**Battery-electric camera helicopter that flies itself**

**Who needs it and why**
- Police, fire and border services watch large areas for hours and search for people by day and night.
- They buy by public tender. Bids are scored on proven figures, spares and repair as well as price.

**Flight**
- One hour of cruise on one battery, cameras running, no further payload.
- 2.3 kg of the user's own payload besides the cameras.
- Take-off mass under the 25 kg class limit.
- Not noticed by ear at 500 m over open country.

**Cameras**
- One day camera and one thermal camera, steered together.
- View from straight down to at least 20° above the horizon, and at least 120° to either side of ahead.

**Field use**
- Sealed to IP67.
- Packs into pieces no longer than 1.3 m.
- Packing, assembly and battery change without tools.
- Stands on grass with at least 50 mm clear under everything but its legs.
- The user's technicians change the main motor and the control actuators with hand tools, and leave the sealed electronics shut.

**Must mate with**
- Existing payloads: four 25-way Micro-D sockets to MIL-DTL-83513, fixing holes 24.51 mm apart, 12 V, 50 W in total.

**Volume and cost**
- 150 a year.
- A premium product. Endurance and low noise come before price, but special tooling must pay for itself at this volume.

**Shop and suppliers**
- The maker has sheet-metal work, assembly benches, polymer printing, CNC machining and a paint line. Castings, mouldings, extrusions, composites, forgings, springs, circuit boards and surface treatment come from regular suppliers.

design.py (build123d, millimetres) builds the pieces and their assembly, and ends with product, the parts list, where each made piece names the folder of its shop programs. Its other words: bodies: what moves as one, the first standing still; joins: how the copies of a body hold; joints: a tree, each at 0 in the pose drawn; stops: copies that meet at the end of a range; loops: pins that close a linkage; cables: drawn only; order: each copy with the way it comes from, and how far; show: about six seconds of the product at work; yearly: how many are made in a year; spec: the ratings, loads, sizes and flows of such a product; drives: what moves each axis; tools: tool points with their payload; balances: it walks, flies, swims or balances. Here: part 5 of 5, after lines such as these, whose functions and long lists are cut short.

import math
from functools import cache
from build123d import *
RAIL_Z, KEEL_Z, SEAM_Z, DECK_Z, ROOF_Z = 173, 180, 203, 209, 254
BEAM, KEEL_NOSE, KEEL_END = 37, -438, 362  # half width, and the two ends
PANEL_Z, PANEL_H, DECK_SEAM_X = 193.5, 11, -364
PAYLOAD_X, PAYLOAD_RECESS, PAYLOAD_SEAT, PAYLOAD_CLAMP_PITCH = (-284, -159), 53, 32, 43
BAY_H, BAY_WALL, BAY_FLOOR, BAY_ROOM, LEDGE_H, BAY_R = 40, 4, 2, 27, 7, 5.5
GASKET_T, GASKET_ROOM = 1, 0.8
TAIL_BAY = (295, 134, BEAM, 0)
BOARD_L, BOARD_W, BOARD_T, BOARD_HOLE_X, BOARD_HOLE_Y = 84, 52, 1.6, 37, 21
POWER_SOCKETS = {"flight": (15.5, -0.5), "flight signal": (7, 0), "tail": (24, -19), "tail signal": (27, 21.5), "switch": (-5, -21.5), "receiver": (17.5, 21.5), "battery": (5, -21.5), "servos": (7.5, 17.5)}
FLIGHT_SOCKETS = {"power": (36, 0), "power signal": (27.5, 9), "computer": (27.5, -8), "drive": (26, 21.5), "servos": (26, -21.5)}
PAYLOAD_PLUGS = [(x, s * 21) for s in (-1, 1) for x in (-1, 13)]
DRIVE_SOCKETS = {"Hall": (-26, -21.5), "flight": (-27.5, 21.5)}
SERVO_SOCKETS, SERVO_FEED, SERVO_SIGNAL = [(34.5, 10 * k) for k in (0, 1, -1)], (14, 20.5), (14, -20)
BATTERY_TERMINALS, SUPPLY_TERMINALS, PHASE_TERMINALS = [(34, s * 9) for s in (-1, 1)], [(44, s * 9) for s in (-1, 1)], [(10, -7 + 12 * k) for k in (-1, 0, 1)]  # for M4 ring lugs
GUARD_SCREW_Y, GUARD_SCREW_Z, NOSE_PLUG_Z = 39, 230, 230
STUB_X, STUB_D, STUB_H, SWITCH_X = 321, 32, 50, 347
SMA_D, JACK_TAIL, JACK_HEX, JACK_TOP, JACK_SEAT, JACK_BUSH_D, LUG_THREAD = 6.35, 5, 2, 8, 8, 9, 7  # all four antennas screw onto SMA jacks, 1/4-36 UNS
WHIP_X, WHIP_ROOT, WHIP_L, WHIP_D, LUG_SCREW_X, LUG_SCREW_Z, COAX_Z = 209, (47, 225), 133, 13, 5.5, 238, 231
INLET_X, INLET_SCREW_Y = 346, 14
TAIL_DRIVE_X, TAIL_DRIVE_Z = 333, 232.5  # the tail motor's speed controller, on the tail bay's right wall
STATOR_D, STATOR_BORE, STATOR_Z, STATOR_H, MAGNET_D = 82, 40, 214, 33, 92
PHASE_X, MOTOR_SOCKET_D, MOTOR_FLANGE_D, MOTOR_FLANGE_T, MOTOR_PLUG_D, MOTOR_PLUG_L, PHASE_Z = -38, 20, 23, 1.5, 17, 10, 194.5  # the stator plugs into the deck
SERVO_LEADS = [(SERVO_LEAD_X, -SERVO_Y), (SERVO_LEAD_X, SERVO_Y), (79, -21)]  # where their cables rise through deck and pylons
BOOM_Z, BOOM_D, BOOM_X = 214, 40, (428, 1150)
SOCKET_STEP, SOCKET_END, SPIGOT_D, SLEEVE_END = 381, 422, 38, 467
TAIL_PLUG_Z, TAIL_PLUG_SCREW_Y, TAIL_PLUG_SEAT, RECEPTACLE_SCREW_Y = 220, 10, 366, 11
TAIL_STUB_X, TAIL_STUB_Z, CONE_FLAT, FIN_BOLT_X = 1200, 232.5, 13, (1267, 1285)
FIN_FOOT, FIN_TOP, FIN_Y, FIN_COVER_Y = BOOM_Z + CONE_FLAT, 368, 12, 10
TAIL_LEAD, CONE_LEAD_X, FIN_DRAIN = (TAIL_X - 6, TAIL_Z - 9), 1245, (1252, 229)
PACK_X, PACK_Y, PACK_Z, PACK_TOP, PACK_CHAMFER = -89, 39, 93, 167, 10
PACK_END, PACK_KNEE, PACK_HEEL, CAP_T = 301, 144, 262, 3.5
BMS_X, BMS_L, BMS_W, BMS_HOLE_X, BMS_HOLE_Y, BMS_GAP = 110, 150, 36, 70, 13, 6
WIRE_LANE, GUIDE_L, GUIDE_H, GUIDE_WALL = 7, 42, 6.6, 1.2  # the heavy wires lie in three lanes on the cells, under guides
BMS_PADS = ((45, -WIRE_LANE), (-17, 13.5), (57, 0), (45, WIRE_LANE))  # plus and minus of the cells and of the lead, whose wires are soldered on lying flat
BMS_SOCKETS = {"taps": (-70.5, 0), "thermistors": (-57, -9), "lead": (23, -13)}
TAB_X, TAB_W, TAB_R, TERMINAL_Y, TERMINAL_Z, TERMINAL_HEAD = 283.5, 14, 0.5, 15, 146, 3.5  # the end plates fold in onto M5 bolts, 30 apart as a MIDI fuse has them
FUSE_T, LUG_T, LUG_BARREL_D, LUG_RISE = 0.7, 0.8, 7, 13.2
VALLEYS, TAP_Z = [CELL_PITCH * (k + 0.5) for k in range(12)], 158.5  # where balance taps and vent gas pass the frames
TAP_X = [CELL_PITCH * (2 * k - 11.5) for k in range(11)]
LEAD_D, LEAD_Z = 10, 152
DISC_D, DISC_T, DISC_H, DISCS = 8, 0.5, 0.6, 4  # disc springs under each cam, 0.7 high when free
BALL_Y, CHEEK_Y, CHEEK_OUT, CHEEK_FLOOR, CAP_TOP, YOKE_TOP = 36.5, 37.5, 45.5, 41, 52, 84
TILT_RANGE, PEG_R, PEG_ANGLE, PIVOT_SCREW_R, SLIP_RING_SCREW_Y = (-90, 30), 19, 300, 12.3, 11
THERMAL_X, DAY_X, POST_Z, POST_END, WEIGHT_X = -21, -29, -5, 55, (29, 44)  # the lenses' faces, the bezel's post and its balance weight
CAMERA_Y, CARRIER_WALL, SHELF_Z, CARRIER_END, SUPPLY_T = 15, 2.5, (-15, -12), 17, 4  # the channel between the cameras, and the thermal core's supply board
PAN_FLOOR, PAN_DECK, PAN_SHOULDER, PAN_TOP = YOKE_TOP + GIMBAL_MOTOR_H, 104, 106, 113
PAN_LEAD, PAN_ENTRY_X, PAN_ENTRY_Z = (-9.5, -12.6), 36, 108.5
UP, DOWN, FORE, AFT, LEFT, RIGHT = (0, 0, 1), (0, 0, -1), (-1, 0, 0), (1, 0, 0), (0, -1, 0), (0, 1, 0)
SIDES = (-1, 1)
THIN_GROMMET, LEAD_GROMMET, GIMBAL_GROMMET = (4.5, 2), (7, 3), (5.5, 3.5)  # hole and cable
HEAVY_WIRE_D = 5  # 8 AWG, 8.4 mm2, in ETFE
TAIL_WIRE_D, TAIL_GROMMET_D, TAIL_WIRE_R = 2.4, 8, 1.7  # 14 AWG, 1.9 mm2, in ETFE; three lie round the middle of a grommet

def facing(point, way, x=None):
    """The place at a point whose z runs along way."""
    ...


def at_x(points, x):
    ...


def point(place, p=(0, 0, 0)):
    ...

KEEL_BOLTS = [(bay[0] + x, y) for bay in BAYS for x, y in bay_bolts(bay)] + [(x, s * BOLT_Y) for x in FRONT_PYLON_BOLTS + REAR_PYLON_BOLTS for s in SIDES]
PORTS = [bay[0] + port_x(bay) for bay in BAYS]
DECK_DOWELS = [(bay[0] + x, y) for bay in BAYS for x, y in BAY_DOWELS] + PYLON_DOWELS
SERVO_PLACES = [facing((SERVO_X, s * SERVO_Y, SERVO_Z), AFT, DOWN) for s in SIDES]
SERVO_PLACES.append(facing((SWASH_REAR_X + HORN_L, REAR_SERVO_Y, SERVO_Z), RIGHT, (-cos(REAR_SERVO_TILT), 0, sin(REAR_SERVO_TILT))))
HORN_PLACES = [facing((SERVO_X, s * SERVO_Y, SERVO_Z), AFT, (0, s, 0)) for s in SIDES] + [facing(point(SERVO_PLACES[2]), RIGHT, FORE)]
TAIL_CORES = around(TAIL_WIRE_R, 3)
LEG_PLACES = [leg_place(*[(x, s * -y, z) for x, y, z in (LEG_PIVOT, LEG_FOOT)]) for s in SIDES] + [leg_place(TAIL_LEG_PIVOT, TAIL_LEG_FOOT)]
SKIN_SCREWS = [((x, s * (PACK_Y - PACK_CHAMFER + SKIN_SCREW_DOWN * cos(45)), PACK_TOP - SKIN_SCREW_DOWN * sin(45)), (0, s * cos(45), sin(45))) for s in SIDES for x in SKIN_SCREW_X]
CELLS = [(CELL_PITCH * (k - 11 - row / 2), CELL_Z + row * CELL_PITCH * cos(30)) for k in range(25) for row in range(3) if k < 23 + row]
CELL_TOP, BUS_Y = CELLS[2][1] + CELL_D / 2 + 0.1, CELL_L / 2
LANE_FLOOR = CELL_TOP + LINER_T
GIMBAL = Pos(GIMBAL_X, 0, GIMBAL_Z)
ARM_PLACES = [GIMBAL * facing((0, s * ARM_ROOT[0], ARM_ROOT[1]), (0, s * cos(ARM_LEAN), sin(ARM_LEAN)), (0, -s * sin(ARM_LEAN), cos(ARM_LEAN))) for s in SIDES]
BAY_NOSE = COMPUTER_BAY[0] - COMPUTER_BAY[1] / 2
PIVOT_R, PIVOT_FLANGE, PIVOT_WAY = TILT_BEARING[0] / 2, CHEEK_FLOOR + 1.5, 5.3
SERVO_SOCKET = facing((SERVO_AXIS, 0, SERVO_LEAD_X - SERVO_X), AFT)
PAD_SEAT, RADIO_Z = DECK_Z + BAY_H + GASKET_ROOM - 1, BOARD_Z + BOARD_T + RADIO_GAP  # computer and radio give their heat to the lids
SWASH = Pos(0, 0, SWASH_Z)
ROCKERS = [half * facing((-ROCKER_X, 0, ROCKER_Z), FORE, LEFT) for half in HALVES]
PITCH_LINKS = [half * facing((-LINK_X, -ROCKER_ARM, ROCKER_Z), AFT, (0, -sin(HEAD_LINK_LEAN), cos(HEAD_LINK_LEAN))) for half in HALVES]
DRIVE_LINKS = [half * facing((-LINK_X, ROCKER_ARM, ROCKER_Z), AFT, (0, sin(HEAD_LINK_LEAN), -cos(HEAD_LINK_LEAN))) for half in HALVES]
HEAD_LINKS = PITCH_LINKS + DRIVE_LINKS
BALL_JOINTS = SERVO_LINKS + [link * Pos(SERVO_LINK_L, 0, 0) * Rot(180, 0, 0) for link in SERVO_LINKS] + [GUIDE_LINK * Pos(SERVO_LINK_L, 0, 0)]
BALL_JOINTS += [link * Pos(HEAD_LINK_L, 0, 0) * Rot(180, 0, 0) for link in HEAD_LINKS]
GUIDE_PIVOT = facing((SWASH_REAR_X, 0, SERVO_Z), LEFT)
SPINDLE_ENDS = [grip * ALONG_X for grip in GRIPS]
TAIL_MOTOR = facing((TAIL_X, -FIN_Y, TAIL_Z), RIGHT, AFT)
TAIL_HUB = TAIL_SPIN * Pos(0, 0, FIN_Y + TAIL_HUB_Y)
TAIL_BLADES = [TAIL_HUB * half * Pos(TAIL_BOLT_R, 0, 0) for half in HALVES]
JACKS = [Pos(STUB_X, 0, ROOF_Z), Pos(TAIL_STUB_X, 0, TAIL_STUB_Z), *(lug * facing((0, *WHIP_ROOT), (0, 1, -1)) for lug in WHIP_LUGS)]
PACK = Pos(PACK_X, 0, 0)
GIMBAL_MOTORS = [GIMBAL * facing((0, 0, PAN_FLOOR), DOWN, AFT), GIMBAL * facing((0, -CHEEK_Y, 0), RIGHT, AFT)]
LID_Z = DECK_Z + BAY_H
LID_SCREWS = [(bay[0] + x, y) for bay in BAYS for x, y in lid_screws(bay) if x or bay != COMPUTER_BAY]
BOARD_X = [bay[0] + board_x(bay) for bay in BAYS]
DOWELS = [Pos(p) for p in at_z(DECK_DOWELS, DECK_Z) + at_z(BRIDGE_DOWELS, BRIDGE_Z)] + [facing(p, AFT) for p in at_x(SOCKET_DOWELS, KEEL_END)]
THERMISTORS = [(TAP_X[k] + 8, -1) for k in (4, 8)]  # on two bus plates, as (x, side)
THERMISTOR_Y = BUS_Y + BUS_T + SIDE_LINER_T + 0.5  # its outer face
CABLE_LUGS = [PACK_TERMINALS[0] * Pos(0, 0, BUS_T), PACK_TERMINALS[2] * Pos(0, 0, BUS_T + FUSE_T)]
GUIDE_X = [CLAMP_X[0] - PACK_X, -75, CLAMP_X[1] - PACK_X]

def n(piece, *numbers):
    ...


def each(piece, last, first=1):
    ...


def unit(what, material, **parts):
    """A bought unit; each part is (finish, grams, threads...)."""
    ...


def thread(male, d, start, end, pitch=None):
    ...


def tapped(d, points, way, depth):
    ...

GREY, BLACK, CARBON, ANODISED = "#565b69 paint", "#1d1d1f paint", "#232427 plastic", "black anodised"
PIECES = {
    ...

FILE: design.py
    **unit("sealed push-pull panel socket, anti-spark, 2 poles and 2 signal pins, 60 V 80 A", "aluminium with gold contacts", Battery_inlet=(BLACK, 22)),
    **unit("sealed push-pull cable plug, 2 poles and 2 signal pins, 60 V 80 A", "PA6 with gold contacts", Battery_plug=("black plastic", 30)),
    **unit("sealed panel socket M8 with its nut and plug, 8 ways, 2 A", "nickel-plated brass", Gimbal_socket=("nickel", 6, thread(True, 8, (0, 0, 0), (0, 0, -7), 0.5)),
           Gimbal_socket_nut=("nickel", 0.6, thread(False, 8, (0, 0, 0), (0, 0, 2), 0.5))),
    **unit("sealed blind-mate flange socket, 3 poles and coax, 60 V 20 A", "PA6 with gold contacts", Tail_receptacle=("black plastic", 5, *tapped(3, [(s * RECEPTACLE_SCREW_Y, 0, -BAY_WALL) for s in SIDES], DOWN, 4))),
    **unit("sealed blind-mate flange plug, insert floating 0.5, 3 poles and coax, 60 V 20 A", "PA6 with gold contacts", Tail_plug=("black plastic", 6)),
    **unit("screw-in membrane vent M6, IP67", "PA6 with PTFE", Vent=("black plastic", 1, thread(True, 6, (0, 0, 0), (0, 0, -5)))),
    **unit("split grommet for a 7 hole and a 3 cable", "silicone", Grommet=("black rubber", 0.15)),
    **unit("split grommet for a 5.5 hole and a 3.5 cable", "silicone", Gimbal_grommet=("black rubber", 0.1)),
    **unit("split grommet for a 4.5 hole and a 2 cable", "silicone", Thin_grommet=("black rubber", 0.1)),
    **unit("sealed blind-mate panel socket M20 with its nut, angled outlet, 3 poles 60 V 80 A and 6 signal pins", "PA6 with gold contacts",
           Motor_socket=("black plastic", 12, thread(True, MOTOR_SOCKET_D, (0, 0, -3), (0, 0, -9), 1)), Motor_socket_nut=("nickel", 1.5, thread(False, MOTOR_SOCKET_D, (0, 0, 0), (0, 0, 2), 1))),
    **unit("flat panel gasket 20 x 22.6 x 1", "silicone", Motor_socket_gasket=("black rubber", 0.1)),
    **unit("split grommet for an 8 hole and three 2.4 wires", "silicone", Tail_grommet=("black rubber", 0.2)),
    **unit("strain relief boot for a 10 mm cable", "TPU", Lead_boot=("black rubber", 3)),
    **unit("self-adhesive insulating film 42 x 0.25, cut to 540", "PET", Cell_liner=("#2f6b4f plastic", 8)),
    **unit("self-adhesive insulating film 70 x 0.25, cut to 510", "PET", Floor_liner=("#2f6b4f plastic", 12)),
    **unit("self-adhesive insulating film 8 x 0.25, cut to 570", "PET", Edge_liner=("#2f6b4f plastic", 1.6)),
    **unit("self-adhesive battery vent 30 for a 20 hole, IP67 membrane that breathes, and bursts at 0.2 bar", "PET ring with a membrane", Burst_vent=("#2e2f33 plastic", 0.4)),
    **unit("bolt-down fuse MIDI (BF1), 80 A, 58 V DC, M5 holes 30 apart", "tinned copper and PET", Pack_fuse=("#d9dadc plastic", 4)),
    **unit("right-angle cable lug for 8 AWG, M5", "tinned copper", Cable_lug=("nickel", 3)),
    **unit("contact shim 5 x 10 x 0.3", "copper", Terminal_shim=("copper", 0.2)),
    **unit("ultra-low head screw M2.5 x 5", "stainless steel", Battery_board_screw=("stainless steel", 0.3, thread(True, 2.5, (0, 0, 0), (0, 0, -5)))),
    **unit("self-adhesive film thermistor, 10k NTC", "polyimide", Cell_thermistor=("#c98a2b plastic", 0.1)),
    **unit("lithium-ion cell 21700, 3.6 V 5.8 Ah, 12 A", "nickel-plated steel", Cell=("#4f7fae plastic", 72)),
}
PIECES["Swash circlip"]["flexible"] = PIECES["Wave washer"]["flexible"] = True

# The two halves of the head: 1 works the aft blade, 2 the fore blade
BODIES = {
    "frame": n("Keel"),
    "rotor": [*n("Mast"), *n("Mast key"), *n("Motor bell"), *n("Main magnet ring"), *n("Motor fan"), *each("Fan screw", 4), *each("Mast bearing inner", 2), *n("Hub"), *n("Hub bolt"), *n("Hub washer"), *n("Hub nut"),
              *each("Grease plug", 2), *n("Spindle"), *each("Damper", 2), *each("Damper shim", 2), *each("Needle bearing cage", 4), *each("Thrust shaft race", 2),
              *each("Spindle washer", 2), *each("Spindle screw", 2), *each("Rocker screw", 2)],
    "swash ball": n("Swash ball"),
    "turning ring": [*n("Turning ring"), *n("Swash ball seat"), *n("Swash bearing inner"), *n("Swash circlip"), *n("Link bearing ball", 8, 9), *n("Ball screw", 8, 9)],
    "fixed ring": [*n("Fixed ring"), *n("Swash bearing outer"), *n("Swash retainer"), *each("Swash screw", 3), *n("Link bearing ball", 3, 4, 5), *n("Ball screw", 3, 4, 5)],
    "rear horn": [*n("Servo horn", 3), *n("Servo output", 3), *n("Horn screw", 3), *n("Pivot screw")],
    "guide link": [*n("Guide link"), *n("Pivot bush"), *n("Link bearing ring", 5)],
    "tail rotor": [*n("Tail rotor"), *n("Tail bearing inner"), *n("Tail hub"), *n("Tail set screw"), *n("Tail hub nut"), *each("Tail blade", 2), *each("Tail root bush", 2),
                   *each("Tail blade bolt", 2), *each("Tail blade washer", 2), *each("Tail blade nut", 2)],
    "yoke": [*n("Yoke"), *n("Gimbal rotor"), *each("Yoke screw", 4), *n("Slip ring rotor"), *n("Gimbal stator", 2), *each("Gimbal stator screw", 8, 5), *each("Cheek cap", 2), *each("Cheek cap screw", 2),
             *n("Insert", 9), *each("Short insert", 3), *n("Tilt pivot"), *each("Tilt pivot screw", 2), *n("Stop peg"), *n("Thin grommet", 4), *n("Tilt bearing inner")],
    "camera": [*n("Camera ball"), *n("Gimbal rotor", 2), *each("Camera ball screw", 4), *n("Tilt bearing outer"), *n("Bezel"), *n("Upper window"), *n("Lower window"), *n("Thermal camera"), *n("Day camera"), *each("Camera screw", 4),
               *n("Camera supply"), *n("Bezel gasket"), *n("Bezel screw"), *n("Insert", 10), *n("Balance weight")],
}


def joint(name, kind, on, moves, place, span=None):
    return {"name": name, "type": kind, "on": on, "moves": moves, "at": point(place), "axis": tuple(place.z_axis.direction), **({"range": span} if span else {})}


def ball_loop(a, b, k):
    return {"between": [a, b], "type": "ball", "at": point(BALL_JOINTS[k - 1]), "axis": tuple(BALL_JOINTS[k - 1].z_axis.direction)}


SERVO_TRAVEL, LINK_TRAVEL = [-30, 30], [-37, 37]
JOINTS = [
    joint("main rotor", "hinge", "frame", "rotor", facing((0, 0, STATOR_Z), DOWN)),
    joint("swash lift", "slide", "rotor", "swash ball", SWASH, [-10, 10]),
    joint("swash", "ball", "swash ball", "turning ring", SWASH, [-12, 12]),
    joint("swash bearing", "hinge", "turning ring", "fixed ring", SWASH),
    joint("rear servo", "hinge", "frame", "rear horn", HORN_PLACES[2], SERVO_TRAVEL),
    joint("guide link", "hinge", "rear horn", "guide link", GUIDE_PIVOT, SERVO_TRAVEL),
    joint("tail rotor", "hinge", "frame", "tail rotor", TAIL_MOTOR),
    joint("pan", "hinge", "frame", "yoke", GIMBAL, [-150, 150]),
    joint("tilt", "hinge", "yoke", "camera", GIMBAL_MOTORS[1], list(TILT_RANGE)),
]
LOOPS = [ball_loop("guide link", "fixed ring", 5)]
for k, side, blade in ((1, "left", "aft"), (2, "right", "fore")):
    BODIES |= {
        f"{side} horn": [*n("Servo horn", k), *n("Servo output", k), *n("Horn screw", k), *n("Link bearing ball", k), *n("Ball screw", k)],
        f"{side} link": [*n("Servo link", k), *n("Link bearing ring", k, k + 2)],
        f"{blade} rocker": [*n("Rocker", k), *n("Rocker bush", k), *n("Tracking sleeve", k, k + 2), *n("Tracking screw", k, k + 2)],
        f"{blade} pitch link": [*n("Head link", k), *n("Link bush", k), *n("Link bearing ring", k + 5)],
        f"{blade} drive link": [*n("Head link", k + 2), *n("Link bush", k + 2), *n("Link bearing ring", k + 7)],
        f"{blade} blade": [*(f"{piece}-{k}" for piece in ("Grip", "Thrust housing race", "Thrust cage", "Pitch arm", "Blade socket", "Grip bolt", "Grip washer", "Grip nut",
                                                          "Blade fork", "Blade lock pin", "Main blade", "Root bush", "Blade bolt", "Blade washer", "Blade nut")),
                           *(copy for piece in ("Needle bearing cup", "Pitch arm screw") for copy in n(piece, 2 * k - 1, 2 * k)), *n("Link bearing ball", k + 5), *n("Ball screw", k + 5)],
    }
    JOINTS += [
        joint(f"{side} servo", "hinge", "frame", f"{side} horn", HORN_PLACES[k - 1], SERVO_TRAVEL),
        joint(f"{side} link", "ball", f"{side} horn", f"{side} link", BALL_JOINTS[k - 1], {"tilt": [-3, 3], "lean": [-3, 3], "turn": SERVO_TRAVEL}),
        joint(f"{blade} rocker", "hinge", "rotor", f"{blade} rocker", ROCKERS[k - 1], LINK_TRAVEL),
        joint(f"{blade} pitch link", "hinge", f"{blade} rocker", f"{blade} pitch link", PITCH_LINKS[k - 1], LINK_TRAVEL),
        joint(f"{blade} drive link", "hinge", f"{blade} rocker", f"{blade} drive link", DRIVE_LINKS[k - 1], LINK_TRAVEL),
        joint(f"{blade} blade pitch", "hinge", "rotor", f"{blade} blade", SPINDLE_ENDS[k - 1], [-28, 28]),
    ]
    LOOPS += [ball_loop(f"{side} link", "fixed ring", k + 2), ball_loop(f"{blade} pitch link", f"{blade} blade", k + 5), ball_loop(f"{blade} drive link", "turning ring", k + 7)]

DRIVES = [
    {"joint": "main rotor", "by": ["Main stator-1", "Main magnet ring-1"], "rated": 14, "peak": 20, "speed": 1200 * 6},
    {"joint": "tail rotor", "by": ["Tail stator-1", "Tail rotor-1"], "rated": 0.4, "peak": 0.8, "speed": 7000 * 6},
    *({"joint": f"{side} servo", "by": [f"Servo case-{k}", f"Servo output-{k}"], "rated": 1.5, "peak": 4, "speed": 500} for k, side in enumerate(("left", "right", "rear"), 1)),
    *({"joint": name, "by": [f"Gimbal stator-{k}", f"Gimbal rotor-{k}"], "rated": 0.1, "peak": 0.2, "speed": 120} for k, name in enumerate(("pan", "tilt"), 1)),
]


def pairs(how, firsts, seconds):
    return [[a, b, how] for a, b in zip(firsts, seconds * len(firsts) if len(seconds) == 1 else seconds)]


LINKS_OF_BALLS = [*n("Servo link", 1, 2, 1, 2), *n("Guide link"), *each("Head link", 4)]
# Screws in metal get medium threadlocker. The whip lugs, the screws that pass into a sealed room, and the seams of battery and pan housing are set in sealant; panel sockets, switch, vent and antennas have their own O-rings
JOINS = [
    *pairs("press", each("Dowel", len(DOWELS)), ["Deck-1"] * len(DECK_DOWELS) + ["Bridge-1"] * 2 + ["Boom socket-1"] * 2),
    ["Mast bearing outer-2", "Bridge-1", "press"], *pairs("press", each("Mast bearing inner", 2), n("Mast")), ["Mast key-1", "Mast-1", "press"], ["Boom key-1", "Boom sleeve-1", "press"],
    ["Main stator-1", "Stator carrier-1", "glue"], ["Main magnet ring-1", "Motor bell-1", "glue"],
    *pairs("press", each("Link bearing ring", 9), LINKS_OF_BALLS), ["Pivot bush-1", "Guide link-1", "press"], *pairs("press", each("Link bush", 4), each("Head link", 4)),
    *pairs("press", each("Rocker bush", 2), each("Rocker", 2)),
    ["Swash bearing outer-1", "Fixed ring-1", "press"], ["Swash bearing inner-1", "Turning ring-1", "press"], ["Swash ball seat-1", "Turning ring-1", "glue"], ["Swash circlip-1", "Turning ring-1", "snap"],
    *pairs("press", each("Damper", 2), n("Hub")), *pairs("press", each("Damper", 2), n("Spindle")), *pairs("press", each("Needle bearing cup", 4), n("Grip", 1, 1, 2, 2)),
    *pairs("snap", each("Blade lock pin", 2), each("Blade socket", 2)), ["Boom lock pin-1", "Boom socket-1", "snap"],
    ["Boom-1", "Boom sleeve-1", "glue"], ["Boom-1", "Tail cone-1", "glue"], *pairs("glue", [*n("Antenna insert"), *each("Fin post", 2)], n("Tail cone")),
    ["Tail bearing outer-1", "Fin cover-1", "press"], ["Tail bearing inner-1", "Tail rotor-1", "press"],
    *pairs("glue", [*each("Front leg", 2), *n("Tail leg")], [*each("Leg socket", 2), *n("Tail leg socket")]), *pairs("glue", each("Foot", 3), [*each("Front leg", 2), *n("Tail leg")]),
    ["Tail speed controller-1", "Tail bay-1", "glue"], ["Satellite receiver-1", "Tail lid-1", "glue"], ["Gimbal controller-1", "Pan housing-1", "glue"],
    *pairs("glue", each("Thermal pad", 2), ["Mission computer-1", "Radio-1"]), ["Gap filler-1", "Middle bay-2", "glue"],
    *([f"Cell-{k}", frame, "glue"] for frame, end in zip(each("Cell frame", 4), (1, -1) * 2) for k, (x, _) in enumerate(CELLS, 1) if end * x >= 0),
    *([f"Cell-{k + 1}", plate, "weld"] for g, plate in enumerate([*n("Minus plate"), *each("Bus plate", 10), *n("Rear bus plate"), *n("Plus plate")]) for k in range(max(6 * g - 6, 0), min(6 * g + 6, len(CELLS)))),
    *pairs("glue", each("Side liner", 2), n("Bus plate", 2, 1)), *pairs("glue", each("Cell pad", 2), each("Side liner", 2)), *pairs("glue", each("Cell thermistor", 2), n("Side liner", 2)),
    *pairs("glue", n("Terminal block", 1, 2, 1, 2), each("Cell frame", 4)), *pairs("glue", each("Wire guide", 3), n("Cell liner")),
    *pairs("glue", [*n("Spine liner"), *each("Edge liner", 2), *each("Burst vent", 2)], n("Battery spine")),
    *pairs("glue", each("Side post", 8), n("Cell frame", 2, 2, 1, 1, 4, 4, 3, 3)),
    *(join for piece in ("Battery spine", "Cell liner", "Floor liner") for join in pairs("glue", each("Cell frame", 4), n(piece))),
    *pairs("press", each("Grommet", 6), [*n("Deck", 1, 1, 1), *n("Front pylon", 1, 1), *n("Rear pylon")]),
    *pairs("press", each("Thin grommet", 4), [*n("Radio bay", 1, 1), *n("Pan housing"), *n("Tilt pivot")]), ["Gimbal grommet-1", "Pan housing-1", "press"],
    *pairs("press", each("Tail grommet", 2), ["Tail cone-1", "Fin-1"]), ["Lead boot-1", "Rear cap-1", "glue"], ["Battery plug-1", "Battery inlet-1", "press"], *pairs("press", each("Clamp pin", 2), each("Battery clamp", 2)),
    *pairs("press", each("Insert", 10), ["Gimbal cradle-1"] * 2 + ["Pan housing-1"] * 6 + ["Yoke-1", "Bezel-1"]), *pairs("press", each("Short insert", 3), n("Yoke")),
    ["Slip ring rotor-1", "Yoke-1", "press"], ["Tilt bearing inner-1", "Tilt pivot-1", "press"], ["Tilt bearing outer-1", "Camera ball-1", "glue"],
    ["Camera supply-1", "Thermal camera-1", "glue"], ["Bezel gasket-1", "Bezel-1", "glue"], ["Balance weight-1", "Bezel-1", "glue"], ["Upper window-1", "Bezel-1", "glue"], ["Lower window-1", "Bezel-1", "glue"],
]


def put(copies, way=None, travel=40):
    way = tuple(way.z_axis.direction) if isinstance(way, Location) else way
    return {"put": copies, **({"from": way, "travel": travel} if way else {})}


def aside(name, steps, way, travel=80):
    """A group that is built aside, and then put in as one."""
    return [{"group": name, "steps": steps}, put([f"@{name}"], way, travel)]


def bearing(name, k=1):
    return [f"{name} inner-{k}", f"{name} outer-{k}"]


def link_bearing(k):
    return put([f"Link bearing ring-{k}", f"Link bearing ball-{k}"], BALL_JOINTS[k - 1], 15)


def ball_screw(k):
    return put(n("Ball screw", k), BALL_JOINTS[k - 1], 16)


def servo(k):
    return [f"Servo case-{k}", f"Servo output-{k}"]


def needle_bearing(k):
    return [f"Needle bearing cup-{k}", f"Needle bearing cage-{k}"]


def grip_steps(k):
    out, back, side = ((AFT, FORE, LEFT), (FORE, AFT, RIGHT))[k - 1]
    grip = [put(n("Grip", k)), put(needle_bearing(2 * k - 1), back), put(needle_bearing(2 * k), out, 60), put(n("Pitch arm", k), side), put(n("Pitch arm screw", 2 * k - 1, 2 * k), side)]
    return [put(n("Damper", k), out, 60), put(n("Damper shim", k), out, 50), *aside(f"grip {k}", grip, out),
            put([f"Thrust {part}-{k}" for part in ("housing race", "cage", "shaft race")], out, 60), put(n("Spindle washer", k), out, 60), put(n("Spindle screw", k), out, 60)]


def rocker_steps(k):
    steps = [put(n("Rocker", k)), put(n("Rocker bush", k), ROCKERS[k - 1], 15)]
    for link in (k, k + 2):
        place = HEAD_LINKS[link - 1]
        steps += [*aside(f"head link {link}", [put(n("Head link", link)), put(n("Link bush", link), place, 15), link_bearing(link + 5)], place, 20),
                  put(n("Tracking sleeve", link), place, 15), put(n("Tracking screw", link), place, 15)]
    return [*aside(f"rocker {k}", steps, ROCKERS[k - 1], 100), put(n("Rocker screw", k), ROCKERS[k - 1], 18), ball_screw(k + 5)]


def blade_steps(k):
    out, side = ((AFT, LEFT), (FORE, RIGHT))[k - 1]
    blade = [put(n("Blade fork", k)), put([*n("Main blade", k), *n("Root bush", k)], out, 60), put(n("Blade bolt", k), UP), put(n("Blade washer", k), DOWN), put(n("Blade nut", k), DOWN)]
    return [put(n("Blade socket", k), out), put(n("Grip bolt", k), UP), put(n("Grip washer", k), DOWN, 15), put(n("Grip nut", k), DOWN, 15), *aside(f"blade {k}", blade, out, 40), put(n("Blade lock pin", k), side, 45)]


def leg_steps(k, socket, tube, bolt):
    down = tuple(LEG_PLACES[k - 1].x_axis.direction)
    leg = [put([socket]), put([tube], down, 50), put(n("Foot", k), down), put(n("Leg plunger", k), LEG_PLACES[k - 1], 25)]
    return [*aside(f"leg {k}", leg, LEG_PLACES[k - 1], 15), put([bolt], LEG_PLACES[k - 1], 30)]


def lever_steps(k):
    springs = [put(n("Disc spring", DISCS * k - j), LEFT) for j in range(DISCS)]
    return aside(f"lever {k}", [put(n("Clamp lever", k)), put(n("Lever pin", k), UP, 10), put(n("Clamp stud", k), LEFT), put(n("Clamp washer", k), LEFT), *springs], RIGHT, 30)


TAIL_SET_WAY = tuple(TAIL_HUB.y_axis.direction)
ORDER = [
    put(n("Keel")), put(n("Rail"), DOWN), put(each("Rail screw", 7), DOWN), put(n("Battery inlet"), DOWN), put(each("Inlet screw", 2), DOWN),
    put(n("Payload socket", 1, 2), LEFT), put(each("Payload socket screw", 4), LEFT), put(n("Payload socket", 3, 4), RIGHT), put(each("Payload socket screw", 8, 5), RIGHT),
    # the harness is laid into the open trough with its plugs and lugs on; its ends, and the leads of the motor's socket, are drawn through the ports before the deck is lowered
    put(n("Keel gasket"), UP), *aside("deck", [put(n("Deck")), put(n("Motor socket gasket"), UP), put(n("Motor socket"), UP), put(n("Motor socket nut"), DOWN)], UP),
    put([*each("Dowel", len(DECK_DOWELS)), *n("Vent"), *each("Grommet", 3)], UP), put(each("Port gasket", 5), UP),
    put([*n("Computer bay"), *each("Middle bay", 2), *n("Radio bay"), *n("Tail bay"), *n("Front pylon"), *n("Rear pylon")], UP, 70), put(each("Keel screw", len(KEEL_BOLTS)), DOWN, 50),
    put(n("Gimbal socket"), FORE), put(n("Gimbal socket nut"), AFT, 10), put(n("Tail receptacle"), FORE, 14), put(each("Receptacle screw", 2), AFT),
    *aside("boom socket", [put(n("Boom socket")), put(each("Dowel", len(DOWELS), len(DOWELS) - 1), FORE)], AFT), put(each("Boom socket screw", 4), AFT, 70),
    put(n("Bay cover"), LEFT), put(each("Bay cover screw", 2), LEFT), put(n("Bay cover", 2), RIGHT), put(n("Bay cover screw", 3, 4), RIGHT),
    # each jack goes into its lug on the bench; its pigtail passes the wall, and is plugged into the radio while the bay is open
    *(step for k, way in ((1, RIGHT), (2, LEFT)) for step in (*aside(f"lug {k}", [put(n("Whip lug", k)), put(n("Antenna jack", k + 2), JACKS[k + 1])], way), put(n("Lug screw", 2 * k - 1, 2 * k), way))),
    put(n("Left leg bracket"), LEFT), put(each("Leg bracket screw", 2), LEFT), put(n("Right leg bracket"), RIGHT), put(n("Leg bracket screw", 3, 4), RIGHT),
    {"put": n("Tail speed controller"), "path": [[0, -3, 0], [0, 0, 50]]}, put(n("Thin grommet"), RIGHT, 10), put(n("Thin grommet", 2), LEFT, 10), put(n("Gap filler"), UP, 50), {"put": n("Mission computer"), "path": [[3, 0, 0], [0, 0, 50]]},
    put([*n("Flight board"), *n("Drive board"), *n("Servo board"), *n("Power board")], UP, 50), put(each("Radio standoff", 4), UP, 50), put(n("Radio"), UP, 50), put(each("Board screw", 20), UP, 50), put(each("Thermal pad", 2), UP),
    # main motor; it plugs into the deck as it is lowered, and lifts out again with the bays shut
    put(n("Wave washer"), UP),
    *aside("stator", [put(n("Stator carrier")), put([*n("Main stator"), *n("Motor plug")], UP, 60)], UP), put(each("Carrier screw", 4), UP, 70), put(each("Grommet", 6, 4), UP, 25),
    # both bearings are pressed onto the mast on the bench, by their inner rings and with an anvil under the mast's other end; mast, bell and bridge are then lowered as one
    *aside("mast", [put(n("Mast")), put(bearing("Mast bearing"), DOWN), put(n("Mast key"), AFT),
                    *aside("bell", [put(n("Motor bell")), put(n("Main magnet ring"), DOWN), put(n("Motor fan"), UP), put(each("Fan screw", 4), UP)], UP, 180),
                    *aside("bridge", [put(n("Bridge")), put([*bearing("Mast bearing", 2), *each("Dowel", len(DECK_DOWELS) + 2, len(DECK_DOWELS) + 1)], DOWN)], UP, 130)], UP),
    put(each("Bridge screw", 4), UP),

    # servos
    *aside("front servos", [put(n("Servo mount")), put(servo(1), FORE), put(servo(2), FORE), put(each("Servo screw", 8), FORE), put(each("Servo horn", 2), AFT), put(each("Horn screw", 2), AFT),
                            *(step for k in (1, 2) for step in (*aside(f"servo link {k}", [put(n("Servo link", k)), link_bearing(k), link_bearing(k + 2)], AFT, 20), ball_screw(k)))], UP),
    put(each("Mount screw", 2), UP, 70),
    put(n("Rear servo mount"), UP, 60), put(n("Mount screw", 3, 4), UP, 60), put(servo(3), RIGHT, 60), put(each("Servo screw", 12, 9), RIGHT),
    {"put": each("Servo plug", 2), "path": [[0, 0, -3.5], [-25, 0, 0]]}, put(n("Servo plug", 3), SERVO_PLACES[2] * SERVO_SOCKET, 8),
    # the bays are shut once all is plugged in
    put([*n("Computer gasket"), *each("Middle gasket", 3), *n("Tail gasket")], UP), put([*n("Computer lid"), *each("Middle lid", 3)], UP),
    *aside("tail lid", [put(n("Tail lid")), put([*n("Arming switch"), *n("Antenna jack")], UP), put(n("Switch nut"), DOWN), put(n("Satellite receiver"), DOWN)], UP), put(each("Lid screw", len(LID_SCREWS)), UP),
    put(n("Satellite antenna"), UP),
    # swashplate and head
    *aside("head", [put(n("Hub")), put(n("Spindle"), AFT, 110), put(n("Grease plug"), LEFT), put(n("Grease plug", 2), RIGHT), *grip_steps(1), *grip_steps(2), *rocker_steps(1), *rocker_steps(2),
                    *aside("swashplate", [put(n("Fixed ring")), put(bearing("Swash bearing"), DOWN), put(n("Swash retainer"), DOWN), put(each("Swash screw", 3), DOWN), put(n("Turning ring"), UP), put(n("Swash circlip"), DOWN),
                                          put([*n("Swash ball seat"), *n("Swash ball")], UP)], DOWN, 30), ball_screw(8), ball_screw(9)], UP, 100),
    put(n("Hub bolt"), LEFT), put(n("Hub washer"), RIGHT), put(n("Hub nut"), RIGHT),
    *aside("rear horn", [put(n("Servo horn", 3)), *aside("guide link", [put(n("Guide link")), put(n("Pivot bush"), GUIDE_PIVOT, 15), link_bearing(5)], LEFT, 20), put(n("Pivot screw"), GUIDE_PIVOT, 13)], RIGHT), put(n("Horn screw", 3), RIGHT),
    ball_screw(3), ball_screw(4), ball_screw(5),
    # tail; coax and phases are drawn through the open boom, and their contacts click into the plug before the sleeve is bonded
    *aside("tail", [
        put(n("Boom")), *aside("cone", [put(n("Tail cone")), put([*n("Antenna insert"), *each("Fin post", 2), *n("Tail grommet")], UP), put(n("Antenna jack", 2), UP)], AFT, 50),
        *aside("sleeve", [put(n("Boom sleeve")), put(n("Boom key"), RIGHT), put(n("Tail plug"), FORE), put(each("Tail plug screw", 2), FORE)], FORE), put(n("Satellite antenna", 2), UP),
        put(n("Fin"), UP), put(n("Tail leg bracket"), DOWN), put(each("Fin bolt", 2), DOWN, 50),
        put([*n("Tail stator"), *n("Tail rotor")], LEFT, 90), put([*each("Tail motor screw", 4), *n("Tail grommet", 2)], RIGHT),
        *aside("fin cover", [put(n("Fin cover")), put(bearing("Tail bearing"), RIGHT)], RIGHT), put(each("Fin cover screw", 4), RIGHT),
        *aside("tail rotor", [put(n("Tail hub")), *(put([*n("Tail blade", k), *n("Tail root bush", k)], tuple(p.x_axis.direction)) for k, p in enumerate(TAIL_BLADES, 1)),
                              put(each("Tail blade bolt", 2), RIGHT), put(each("Tail blade washer", 2), LEFT), put(each("Tail blade nut", 2), LEFT)], RIGHT),
        put(n("Tail hub nut"), RIGHT), put(n("Tail set screw"), TAIL_SET_WAY, 15)], AFT), put(n("Boom lock pin"), LEFT, 90),
    *(step for k in (1, 2) for step in leg_steps(k, f"Leg socket-{k}", f"Front leg-{k}", f"Leg bolt-{k}")), *leg_steps(3, "Tail leg socket-1", "Tail leg-1", "Tail leg bolt-1"),
    *aside("cradle", [put(n("Gimbal cradle")), *(put(n(piece, k), place, 20) for piece in ("Insert", "Isolator") for k, place in enumerate(ARM_PLACES, 1))], FORE), put(each("Cradle screw", 2), FORE, 20),
    *aside("gimbal", [
        put(n("Pan housing")), put(n("Insert", 3, 4), AFT), put(each("Insert", 8, 5), UP), put(n("Isolator", 3, 4), AFT), put([*n("Gimbal stator"), *n("Gimbal rotor")], DOWN), put(each("Gimbal stator screw", 4), UP),
        *aside("yoke", [put(n("Yoke")), put(n("Insert", 9), LEFT), put(each("Short insert", 3), RIGHT)], DOWN), put(each("Yoke screw", 4), DOWN, 20),
        put([*n("Slip ring case"), *n("Slip ring rotor")], UP, 50), put([*each("Slip ring screw", 2), *n("Thin grommet", 3), *n("Gimbal controller")], UP), put(n("Gimbal grommet"), AFT),
        put(n("Pan cover"), FORE), put(each("Pan cover screw", 2), FORE), put(n("Pan lid"), UP), put(each("Pan lid screw", 4), UP), put(n("Gimbal arm"), LEFT), put(n("Gimbal arm", 2), RIGHT), put(each("Arm screw", 4), UP),
        *aside("camera ball", [put(n("Camera ball")), put([*n("Gimbal stator", 2), *n("Gimbal rotor", 2)], LEFT), put(each("Camera ball screw", 4), RIGHT, 15), put(bearing("Tilt bearing"), RIGHT)], DOWN, 100),
        put(each("Gimbal stator screw", 8, 5), LEFT), *aside("tilt pivot", [put(n("Tilt pivot")), put(n("Thin grommet", 4), LEFT)], RIGHT), put([*each("Tilt pivot screw", 2), *n("Stop peg")], RIGHT),
        put(n("Cheek cap"), LEFT), put(n("Cheek cap screw"), LEFT), put(n("Cheek cap", 2), RIGHT), put(n("Cheek cap screw", 2), RIGHT),
        *aside("bezel", [put(n("Bezel")), put([*n("Upper window"), *n("Lower window")], FORE), put([*n("Bezel gasket"), *n("Insert", 10)], AFT, 110), put(n("Thermal camera"), LEFT), put(n("Day camera"), DOWN),
                         put(each("Camera screw", 4), RIGHT), put([*n("Camera supply"), *n("Balance weight")], AFT)], FORE, 110), put(n("Bezel screw"), AFT)], FORE, 140),
    *(put(n(piece, k), place) for piece in ("Arm washer", "Arm isolator screw") for k, place in enumerate(ARM_PLACES, 1)), put(each("Rear isolator screw", 2), AFT),
    put(n("Guard hoop"), UP), put(n("Hoop screw"), LEFT), put(n("Hoop screw", 2), RIGHT), put(each("Hoop foot screw", 2), UP),
    # battery: cells and spine are wired together in the open, and the skin then slides over both
    {"group": "battery", "steps": [
        put(n("Floor liner")), put(each("Cell frame", 2), UP), put(each("Cell", len(CELLS)), RIGHT, 80), put(n("Cell frame", 3, 4), RIGHT), put(n("Cell liner"), UP),
        put(n("Terminal block"), AFT), put(n("Terminal bolt", 2, 3), AFT), put(n("Terminal block", 2), FORE), put(n("Terminal bolt"), FORE),
        put([*n("Bus plate", 1, 3, 5, 7, 9), *n("Rear bus plate"), *each("Side post", 4)], LEFT), put([*n("Bus plate", 2, 4, 6, 8, 10), *n("Minus plate"), *n("Plus plate"), *each("Side post", 8, 5)], RIGHT),
        put(n("Side liner"), RIGHT), put(n("Side liner", 2), LEFT), put(each("Cell thermistor", 2), LEFT), put(n("Terminal shim"), AFT), put(n("Pack fuse"), AFT), put(each("Wire guide", 3), UP),
        *aside("spine", [put(n("Battery spine")), put([*n("Spine liner"), *each("Edge liner", 2)], DOWN), put([*each("Battery clamp", 2), *each("Burst vent", 2)], UP), put(each("Clamp screw", 8), DOWN), put(each("Clamp pin", 2), UP),
                         put(each("Standoff", 4), DOWN), put(n("Battery board"), DOWN), put(each("Battery board screw", 4), DOWN)], UP, 30),
        put(n("Cable lug"), FORE), put(n("Terminal nut"), FORE), put(n("Cable lug", 2), AFT), put(n("Terminal nut", 2, 3), AFT),
        put(n("Cell pad"), RIGHT), put(n("Cell pad", 2), LEFT), put(n("Battery skin"), AFT, 620),
        put(each("Skin screw", 6), SKIN_SCREWS[0][1]), put(each("Skin screw", 12, 7), SKIN_SCREWS[6][1]), put(n("Front cap"), FORE), put(n("Rear cap"), AFT),
        put([*each("Cap screw", 4), *each("Side screw", 4)], LEFT), put([*each("Cap screw", 8, 5), *each("Side screw", 8, 5)], RIGHT), put(n("Lead boot"), AFT), put(each("Jaw spring", 4), RIGHT)]},
    {"put": ["@battery"], "path": [[0, -4, 0], [0, 0, -120]]}, put(each("Clamp jaw", 2), RIGHT, 20), *lever_steps(1), *lever_steps(2), put(n("Battery plug"), DOWN),
    put(n("Whip antenna"), (0, 1, -1)), put(n("Whip antenna", 2), (0, -1, -1)), *blade_steps(1), *blade_steps(2),
]


def cable(d, corners, bodies=("frame",), finish="black rubber", bend=3.1):
    """A cable along a polyline whose corners are rounded to so many diameters. The last of the bodies takes the remaining corners."""
    p = [Vector(c) for c in corners]
    ways = [(b - a).normalized() for a, b in zip(p, p[1:])]
    body = [bodies[min(k, len(bodies) - 1)] for k in range(len(p))]
    through = [(body[0], p[0], ways[0])]
    for k, (into, out) in enumerate(zip(ways, ways[1:]), 1):
        run = bend * d * math.tan(math.radians(into.get_angle(out) / 2))
        through += [(body[k], p[k] - into * run, into), (body[k], p[k] + out * run, out)]
    through.append((body[-1], p[-1], ways[-1]))
    apart = [a for a, b in zip(through, through[1:]) if (b[1] - a[1]).dot(a[2]) > 0.5] + through[-1:]
    return {"d": d, "finish": finish, "through": [[name, tuple(at), tuple(way)] for name, at, way in apart]}


COMPUTER, FLIGHT, DRIVE, RADIO, POWER = range(5)
PLUG_Z, LUG_Z, LANE_Z, LOW_LANE_Z, MODULE_EDGE = 222, 225, 194, 186, BOARD_L / 2 - 1


def on_board(bay, place, z=PLUG_Z):
    return BOARD_X[bay] + place[0], place[1], z


def aft(bay, place, y, z=LANE_Z, x=0, level=PLUG_Z):
    """From a lug, or a socket that faces aft, straight to the bay's port and down into the trough."""
    return [on_board(bay, place, level), (PORTS[bay] + x, y, level), (PORTS[bay] + x, y, z)]


def down(bay, place, y, z=LANE_Z, x=0, rise=12):
    """The same from an upright socket."""
    return [on_board(bay, place), *aft(bay, place, y, z, x, PLUG_Z + rise)]


def along(start, end, y=None, z=None):
    """Joins two ways into the trough, straight or by a lane of its own."""
    (x0, _, level), (x1, *_) = start[-1], end[-1]
    turn = math.copysign(40, x1 - x0)
    return [*start, *([] if y is None else [(x0 + turn, y, z or level), (x1 - turn, y, z or level)]), *end[::-1]]


def within(place, *points):
    return [point(place, p) for p in points]


def on_monitor(place):
    return BMS_X + place[0], place[1], WIRE_Z


def in_guide(k, y):
    return [(GUIDE_X[k] + a * (GUIDE_L / 2 + 2), y, LANE_FLOOR + HEAVY_WIRE_D / 2 + 0.1) for a in SIDES]


def off_monitor(place):
    """From a pad over the board's rear edge, and through the last guide."""
    return [on_monitor(place), on_monitor((BMS_L / 2 + 1, place[1])), *in_guide(2, place[1])]


def from_plate(x, side):
    """A thin wire from a bus plate through a slot of the cell frame."""
    return (x, side * BUS_Y, CELL_TOP - 6.5), (x, side * (BUS_Y - 0.5), CELL_TOP - 0.1), (x, side * 28, CELL_TOP + 0.5), (x, side * 25, TAP_Z), (x, side * TAP_LANE, TAP_Z)


RED, BLACK_WIRE, WIRE_Z, TAP_LANE = "red rubber", "black rubber", 161.1, 19.5
POLES = list(zip(SIDES, (BLACK_WIRE, RED)))
YOKE_WAY = [(1, 76.6), (31.3, 76.6), (39.1, 68.8), (39.1, 26)]
# Supply rails
#   43.2 V, 34 A in cruise, 46 A in the hover with payload and 75 A peak: cells, 80 A fuse on the plus plate, battery board (switch and monitor), lead, inlet, power board, drive board; 8 AWG wires, 6 mm2 in the lead
#   12 V 5 A for the aircraft, from the power board: flight board, computer, radio, gimbal
#   12 V 5 A for the payloads, from a converter of its own: four sockets, each behind a 2.5 A resettable fuse; the flight board also draws on it if the other fails
#   8.4 V, 5 A and 7 A peak for each servo: three converters on the servo board;  5 V 0.5 A from the power board: receiver
#   5 V 1 A from the supply board in the camera ball: thermal camera, 0.3 A; the day camera's 12 V is looped through that board
# Drivers and inputs
#   main motor: three-phase bridge with current sensing and a trip at 85 A, and inputs for Hall sensors and thermistor, on the drive board, by way of the socket in the deck
#   tail motor: speed controller in the tail bay, behind a 20 A fuse; 9.2 A rated and 18.4 A peak, in three 14 AWG wires
#   servos: pulse outputs of the flight board, by way of the servo board; pan and tilt motors and their encoders: gimbal controller
#   battery monitor: serial line through lead, inlet and power board to the flight board
#   arming switch: fed from the battery itself; it enables the gate drivers and the tail speed controller, so that off cuts both rotors
CABLES = [
    # in the battery: fuse and minus plate, balance taps, thermistors, and the lead with its two signal cores
    cable(HEAVY_WIRE_D, [*within(PACK, *off_monitor(BMS_PADS[0])), *within(CABLE_LUGS[1], (LUG_RISE, 0, -13), (LUG_RISE, 0, -1))], finish=RED),
    cable(HEAVY_WIRE_D, [*within(CABLE_LUGS[0], (LUG_RISE, 0, -1), (LUG_RISE, 0, -13)),
                         *within(PACK, *in_guide(0, WIRE_LANE), *in_guide(1, WIRE_LANE), (0, 18.3, WIRE_Z), (62, 18.3, WIRE_Z), on_monitor((BMS_PADS[1][0] - 9, BMS_PADS[1][1])), on_monitor(BMS_PADS[1]))]),
    *(cable(1, within(PACK, *from_plate(x, s), (x + math.copysign(8, 20 - x), s * TAP_LANE, TAP_Z - 2), (20, s * TAP_LANE, TAP_Z - 2), (20, s * 4, WIRE_Z - 1), on_monitor((BMS_SOCKETS["taps"][0], s * 4)))) for x, s in zip(TAP_X, [-1, 1] * 6)),
    *(cable(1, within(PACK, (x - 6, s * THERMISTOR_Y, CELLS[2][1]), (x - 6, s * THERMISTOR_Y, CELL_TOP - 3.5), (x - 6, s * (BUS_Y - 2), CELL_TOP - 1), *from_plate(x - 6, s)[2:], on_monitor((BMS_SOCKETS["thermistors"][0], -TAP_LANE)), on_monitor(BMS_SOCKETS["thermistors"]))) for x, s in THERMISTORS),
    *(cable(4.2, within(PACK, *off_monitor(place), (TAB_X + 1, s * 2.2, LEAD_Z + 5.3), (PACK_END - 5, s * 2.2, LEAD_Z)), finish=finish) for place, s, finish in zip(BMS_PADS[2:], SIDES, (RED, BLACK_WIRE))),
    cable(2, within(PACK, on_monitor(BMS_SOCKETS["lead"]), on_monitor((31, BMS_SOCKETS["lead"][1])), on_monitor((38, -TAP_LANE)), (245, -TAP_LANE, WIRE_Z + 1.5), (268, -5, WIRE_Z + 1.5), (TAB_X + 1, 0, WIRE_Z), (PACK_END - 5, 0, LEAD_Z + 3))),
    cable(LEAD_D, [(PACK_X + PACK_END - 5, 0, LEAD_Z), (272, 0, LEAD_Z), (294, 0, 66), (INLET_X + 2, 0, 66), (INLET_X, 0, KEEL_Z - 53)], bend=3),
    # supplies and data between the bays
    *(cable(HEAVY_WIRE_D, aft(POWER, place, s * 6, KEEL_Z + 12, level=LUG_Z), finish=finish) for place, (s, finish) in zip(BATTERY_TERMINALS, POLES)),
    *(cable(HEAVY_WIRE_D, along(aft(POWER, a, s * 13, level=LUG_Z + 2.5), aft(DRIVE, b, s * 13, x=5, level=LUG_Z)), finish=finish) for a, b, (s, finish) in zip(BATTERY_TERMINALS, SUPPLY_TERMINALS, POLES)),
    cable(2, down(POWER, POWER_SOCKETS["battery"], 0, KEEL_Z + 12, -1)),
    cable(4.5, along(down(POWER, POWER_SOCKETS["flight"], 9, 200, -5, 15), down(FLIGHT, FLIGHT_SOCKETS["power"], 9, 200, 5, 15), 21)),
    cable(3, along(down(POWER, POWER_SOCKETS["flight signal"], -8, 201, -5), down(FLIGHT, FLIGHT_SOCKETS["power signal"], -8, 201, 3), -21)),
    cable(3.5, along(down(POWER, POWER_SOCKETS["servos"], 0, 200, -5), aft(RADIO, SERVO_FEED, 7, 200, 4))),
    cable(3, along(down(FLIGHT, FLIGHT_SOCKETS["servos"], -12, LOW_LANE_Z), aft(RADIO, SERVO_SIGNAL, -12, LOW_LANE_Z, 4), -11)),
    cable(3.5, along(down(FLIGHT, FLIGHT_SOCKETS["computer"], -4.5), aft(COMPUTER, (MODULE_EDGE, -4.5), -4.5))),
    cable(3, along(aft(COMPUTER, (MODULE_EDGE, 7), 7, LOW_LANE_Z), aft(RADIO, (MODULE_EDGE, 7), 7, LOW_LANE_Z, level=RADIO_Z + 5))),
    cable(3, along(down(FLIGHT, FLIGHT_SOCKETS["drive"], 15, 200), down(DRIVE, DRIVE_SOCKETS["flight"], 15, 200, rise=16))),
    cable(2, [(SWITCH_X, 0, ROOF_Z - 14), (SWITCH_X, 0, 233.5), on_board(POWER, POWER_SOCKETS["switch"], 233.5), on_board(POWER, POWER_SOCKETS["switch"])]),
    *(cable(3, [*down(FLIGHT, place, s * 13, PANEL_Z, a * 3), (x, s * 13, PANEL_Z), (x, s * (PAYLOAD_SEAT - 8), PANEL_Z)])
      for place, (s, a, x) in zip(PAYLOAD_PLUGS, [(s, a, x) for s in SIDES for a, x in zip(SIDES, PAYLOAD_X)])),
    # main motor: three phases, and the Hall sensors with the thermistor
    *(cable(HEAVY_WIRE_D, [on_board(DRIVE, place, LUG_Z), *aft(DRIVE, (32, 5.3 * k), 5.3 * k, PHASE_Z, 5, LUG_Z + 7), (PHASE_X - 8, 5.3 * k, PHASE_Z)]) for k, place in enumerate(PHASE_TERMINALS, -1)),
    cable(2, [*down(DRIVE, DRIVE_SOCKETS["Hall"], -16, 199.5), (-62, 0, 199.5), (PHASE_X - MOTOR_SOCKET_D / 2, 0, 199.5)]),
    # servos; their leads stay in the airframe when a servo is changed
    *(cable(3, [*aft(RADIO, place, y, LOW_LANE_Z), (160, lead[1], LOW_LANE_Z), (*lead, LOW_LANE_Z), point(servo_place * SERVO_SOCKET, (0, 0, 6))]) for place, y, lead, servo_place in zip(SERVO_SOCKETS, (-7, 16), SERVO_LEADS, SERVO_PLACES)),
    cable(3, [*aft(RADIO, SERVO_SOCKETS[2], -16), (160, SERVO_LEADS[2][1], LANE_Z), (*SERVO_LEADS[2], LANE_Z), (*SERVO_LEADS[2], 264.5), (58, -32.5, 267), (28, -32.5, 270),
              *within(SERVO_PLACES[2] * SERVO_SOCKET, (0, 0, 25), (0, 0, 6))]),
    # tail: the speed controller's supply and signal, the phases on both sides of the boom's plug, and the antenna's coax
    *(cable(TAIL_WIRE_D, [*(on_board(POWER, (POWER_SOCKETS["tail"][0] - s * 2.5, POWER_SOCKETS["tail"][1]), z) for z in (226, 238 + s * 1.5)), (TAIL_DRIVE_X - 4, -8, 238 + s * 1.5), (TAIL_DRIVE_X - 4, 19, 238 + s * 1.5)], finish=finish)
      for s, finish in POLES),
    cable(2, [*(on_board(POWER, POWER_SOCKETS["tail signal"], z) for z in (PLUG_Z, 232)), (TAIL_DRIVE_X - 12, 24, 232)]),
    *(cable(TAIL_WIRE_D, [(TAIL_DRIVE_X + v, 19, TAIL_PLUG_Z - u), (TAIL_DRIVE_X + v, v, TAIL_PLUG_Z - u), (KEEL_END - 12, v, TAIL_PLUG_Z - 1 - u)]) for u, v in TAIL_CORES),
    *(cable(TAIL_WIRE_D, [(SOCKET_STEP, v, TAIL_PLUG_Z - 1 - u), (420, v, BOOM_Z - 3 - u), (CONE_LEAD_X + u, v, BOOM_Z - 3 - u), (CONE_LEAD_X + u, v, FIN_FOOT + 6), (1263 + u, v, 252), (1283 + u, 3 + v, 285),
                          (TAIL_LEAD[0] + u, 3 + v, TAIL_LEAD[1] - v), (TAIL_LEAD[0] + u, -FIN_Y, TAIL_LEAD[1] - v)]) for u, v in TAIL_CORES),
    cable(2, [(SOCKET_STEP, 0, TAIL_PLUG_Z + 3.5), (420, 0, BOOM_Z + 3), (TAIL_STUB_X, 0, BOOM_Z + 3), (TAIL_STUB_X, 0, TAIL_STUB_Z - JACK_TAIL)]),
    # antennas and the receiver
    cable(2, [(KEEL_END - 12, 0, TAIL_PLUG_Z + 4), (330, 0, 228), (300, 0, 244), (TAIL_BAY[0] - 9, 0, 244)]),
    cable(2, [(STUB_X, 0, ROOF_Z - JACK_TAIL), (STUB_X, 0, 237), (300, 10, 244), (TAIL_BAY[0] - 9, 10, 244)]),
    cable(3, [(TAIL_BAY[0] - 12, 17, LID_Z + GASKET_ROOM - 9), on_board(POWER, POWER_SOCKETS["receiver"])]),
    *(cable(THIN_GROMMET[1], [on_board(RADIO, (MODULE_EDGE, s * 12), RADIO_Z + 5), (WHIP_X, s * 12, RADIO_Z + 4), (WHIP_X, s * 26, COAX_Z), (WHIP_X, s * (sum(WHIP_ROOT) - COAX_Z), COAX_Z), point(jack, (0, 0, -JACK_TAIL))])
      for s, jack in zip((1, -1), JACKS[2:])),
    # gimbal: to its controller, the pan motor and the slip ring; from there to the tilt motor and the cameras
    cable(3, [(BOARD_X[COMPUTER] - 32, 0, NOSE_PLUG_Z), (BAY_NOSE + 7, 0, NOSE_PLUG_Z)]),
    cable(GIMBAL_GROMMET[1], [(BAY_NOSE - 7, 0, NOSE_PLUG_Z), (-482, 0, NOSE_PLUG_Z), *within(GIMBAL, (58, 0, PAN_ENTRY_Z), (-16, 0, PAN_ENTRY_Z))]),
    cable(THIN_GROMMET[1], within(GIMBAL, (-16, PAN_LEAD[1], PAN_DECK + 7), (*PAN_LEAD, PAN_DECK + 7), (*PAN_LEAD, PAN_FLOOR))),
    cable(1, within(GIMBAL, (-16, 3.5, PAN_DECK + 5.5), (0, 3.5, PAN_DECK + 5.5), (0, 3.5, PAN_DECK + 2))),
    *(cable(1.4, within(GIMBAL, *((x, -y, z) for y, z in [*YOKE_WAY, (44.5, 20), (44.5, 13), (CHEEK_Y, 13)])), ("yoke",)) for x in (-0.75, 0.75)),
    cable(THIN_GROMMET[1], within(GIMBAL, *at_x([*YOKE_WAY, (46, 14), (46, PIVOT_WAY), (23, PIVOT_WAY)], 0), (34, 20, 10), (34, 0, 18), (THERMAL_X + 43 + SUPPLY_T, 0, 18)), ("yoke",) * 7 + ("camera",)),
    cable(2, within(GIMBAL, (THERMAL_X + 43 + SUPPLY_T, -11, 10), (34, -12, 10), (34, -12, -24), (DAY_X + 53, -12, -24)), ("camera",)),
]

product = {
    "name": "4 autonomous helicopter",
    "yearly": 150,
    "pieces": PIECES,
    "bodies": BODIES,
    "joins": JOINS,
    "joints": JOINTS,
    "stops": [{"joint": "tilt", "at": end, "between": ["Camera ball-1", "Stop peg-1"]} for end in TILT_RANGE],
    "loops": LOOPS,
    "drives": DRIVES,
    "tools": [{"on": "Rail-1", "at": [0, 0, RAIL_Z], "payload_kg": 2.3}],
    "balances": True,
    "cables": CABLES,
    "order": ORDER,
    "show": [
        {"move": {"left servo": -12, "right servo": 12, "rear servo": 12}, "seconds": 0.8},
        {"move": {"left servo": 12, "right servo": -12, "rear servo": -20}, "seconds": 0.8},
        {"move": {"main rotor": 360, "tail rotor": 1620, "left servo": -12, "right servo": 12, "rear servo": 12, "pan": 80, "tilt": -35}, "seconds": 1.8, "steady": True},
        {"move": {"main rotor": 720, "tail rotor": 3240, "pan": -80, "tilt": -70}, "seconds": 1.6, "steady": True},
        {"move": {"main rotor": 1080, "tail rotor": 4860, "left servo": 0, "right servo": 0, "rear servo": 0, "pan": 0, "tilt": 0}, "seconds": 1.6, "steady": True},
    ],
    "spec": {"grams": 16800, "volts": 43.2, "watts": 1300, "run_hours": 1, "ip": 67},
}
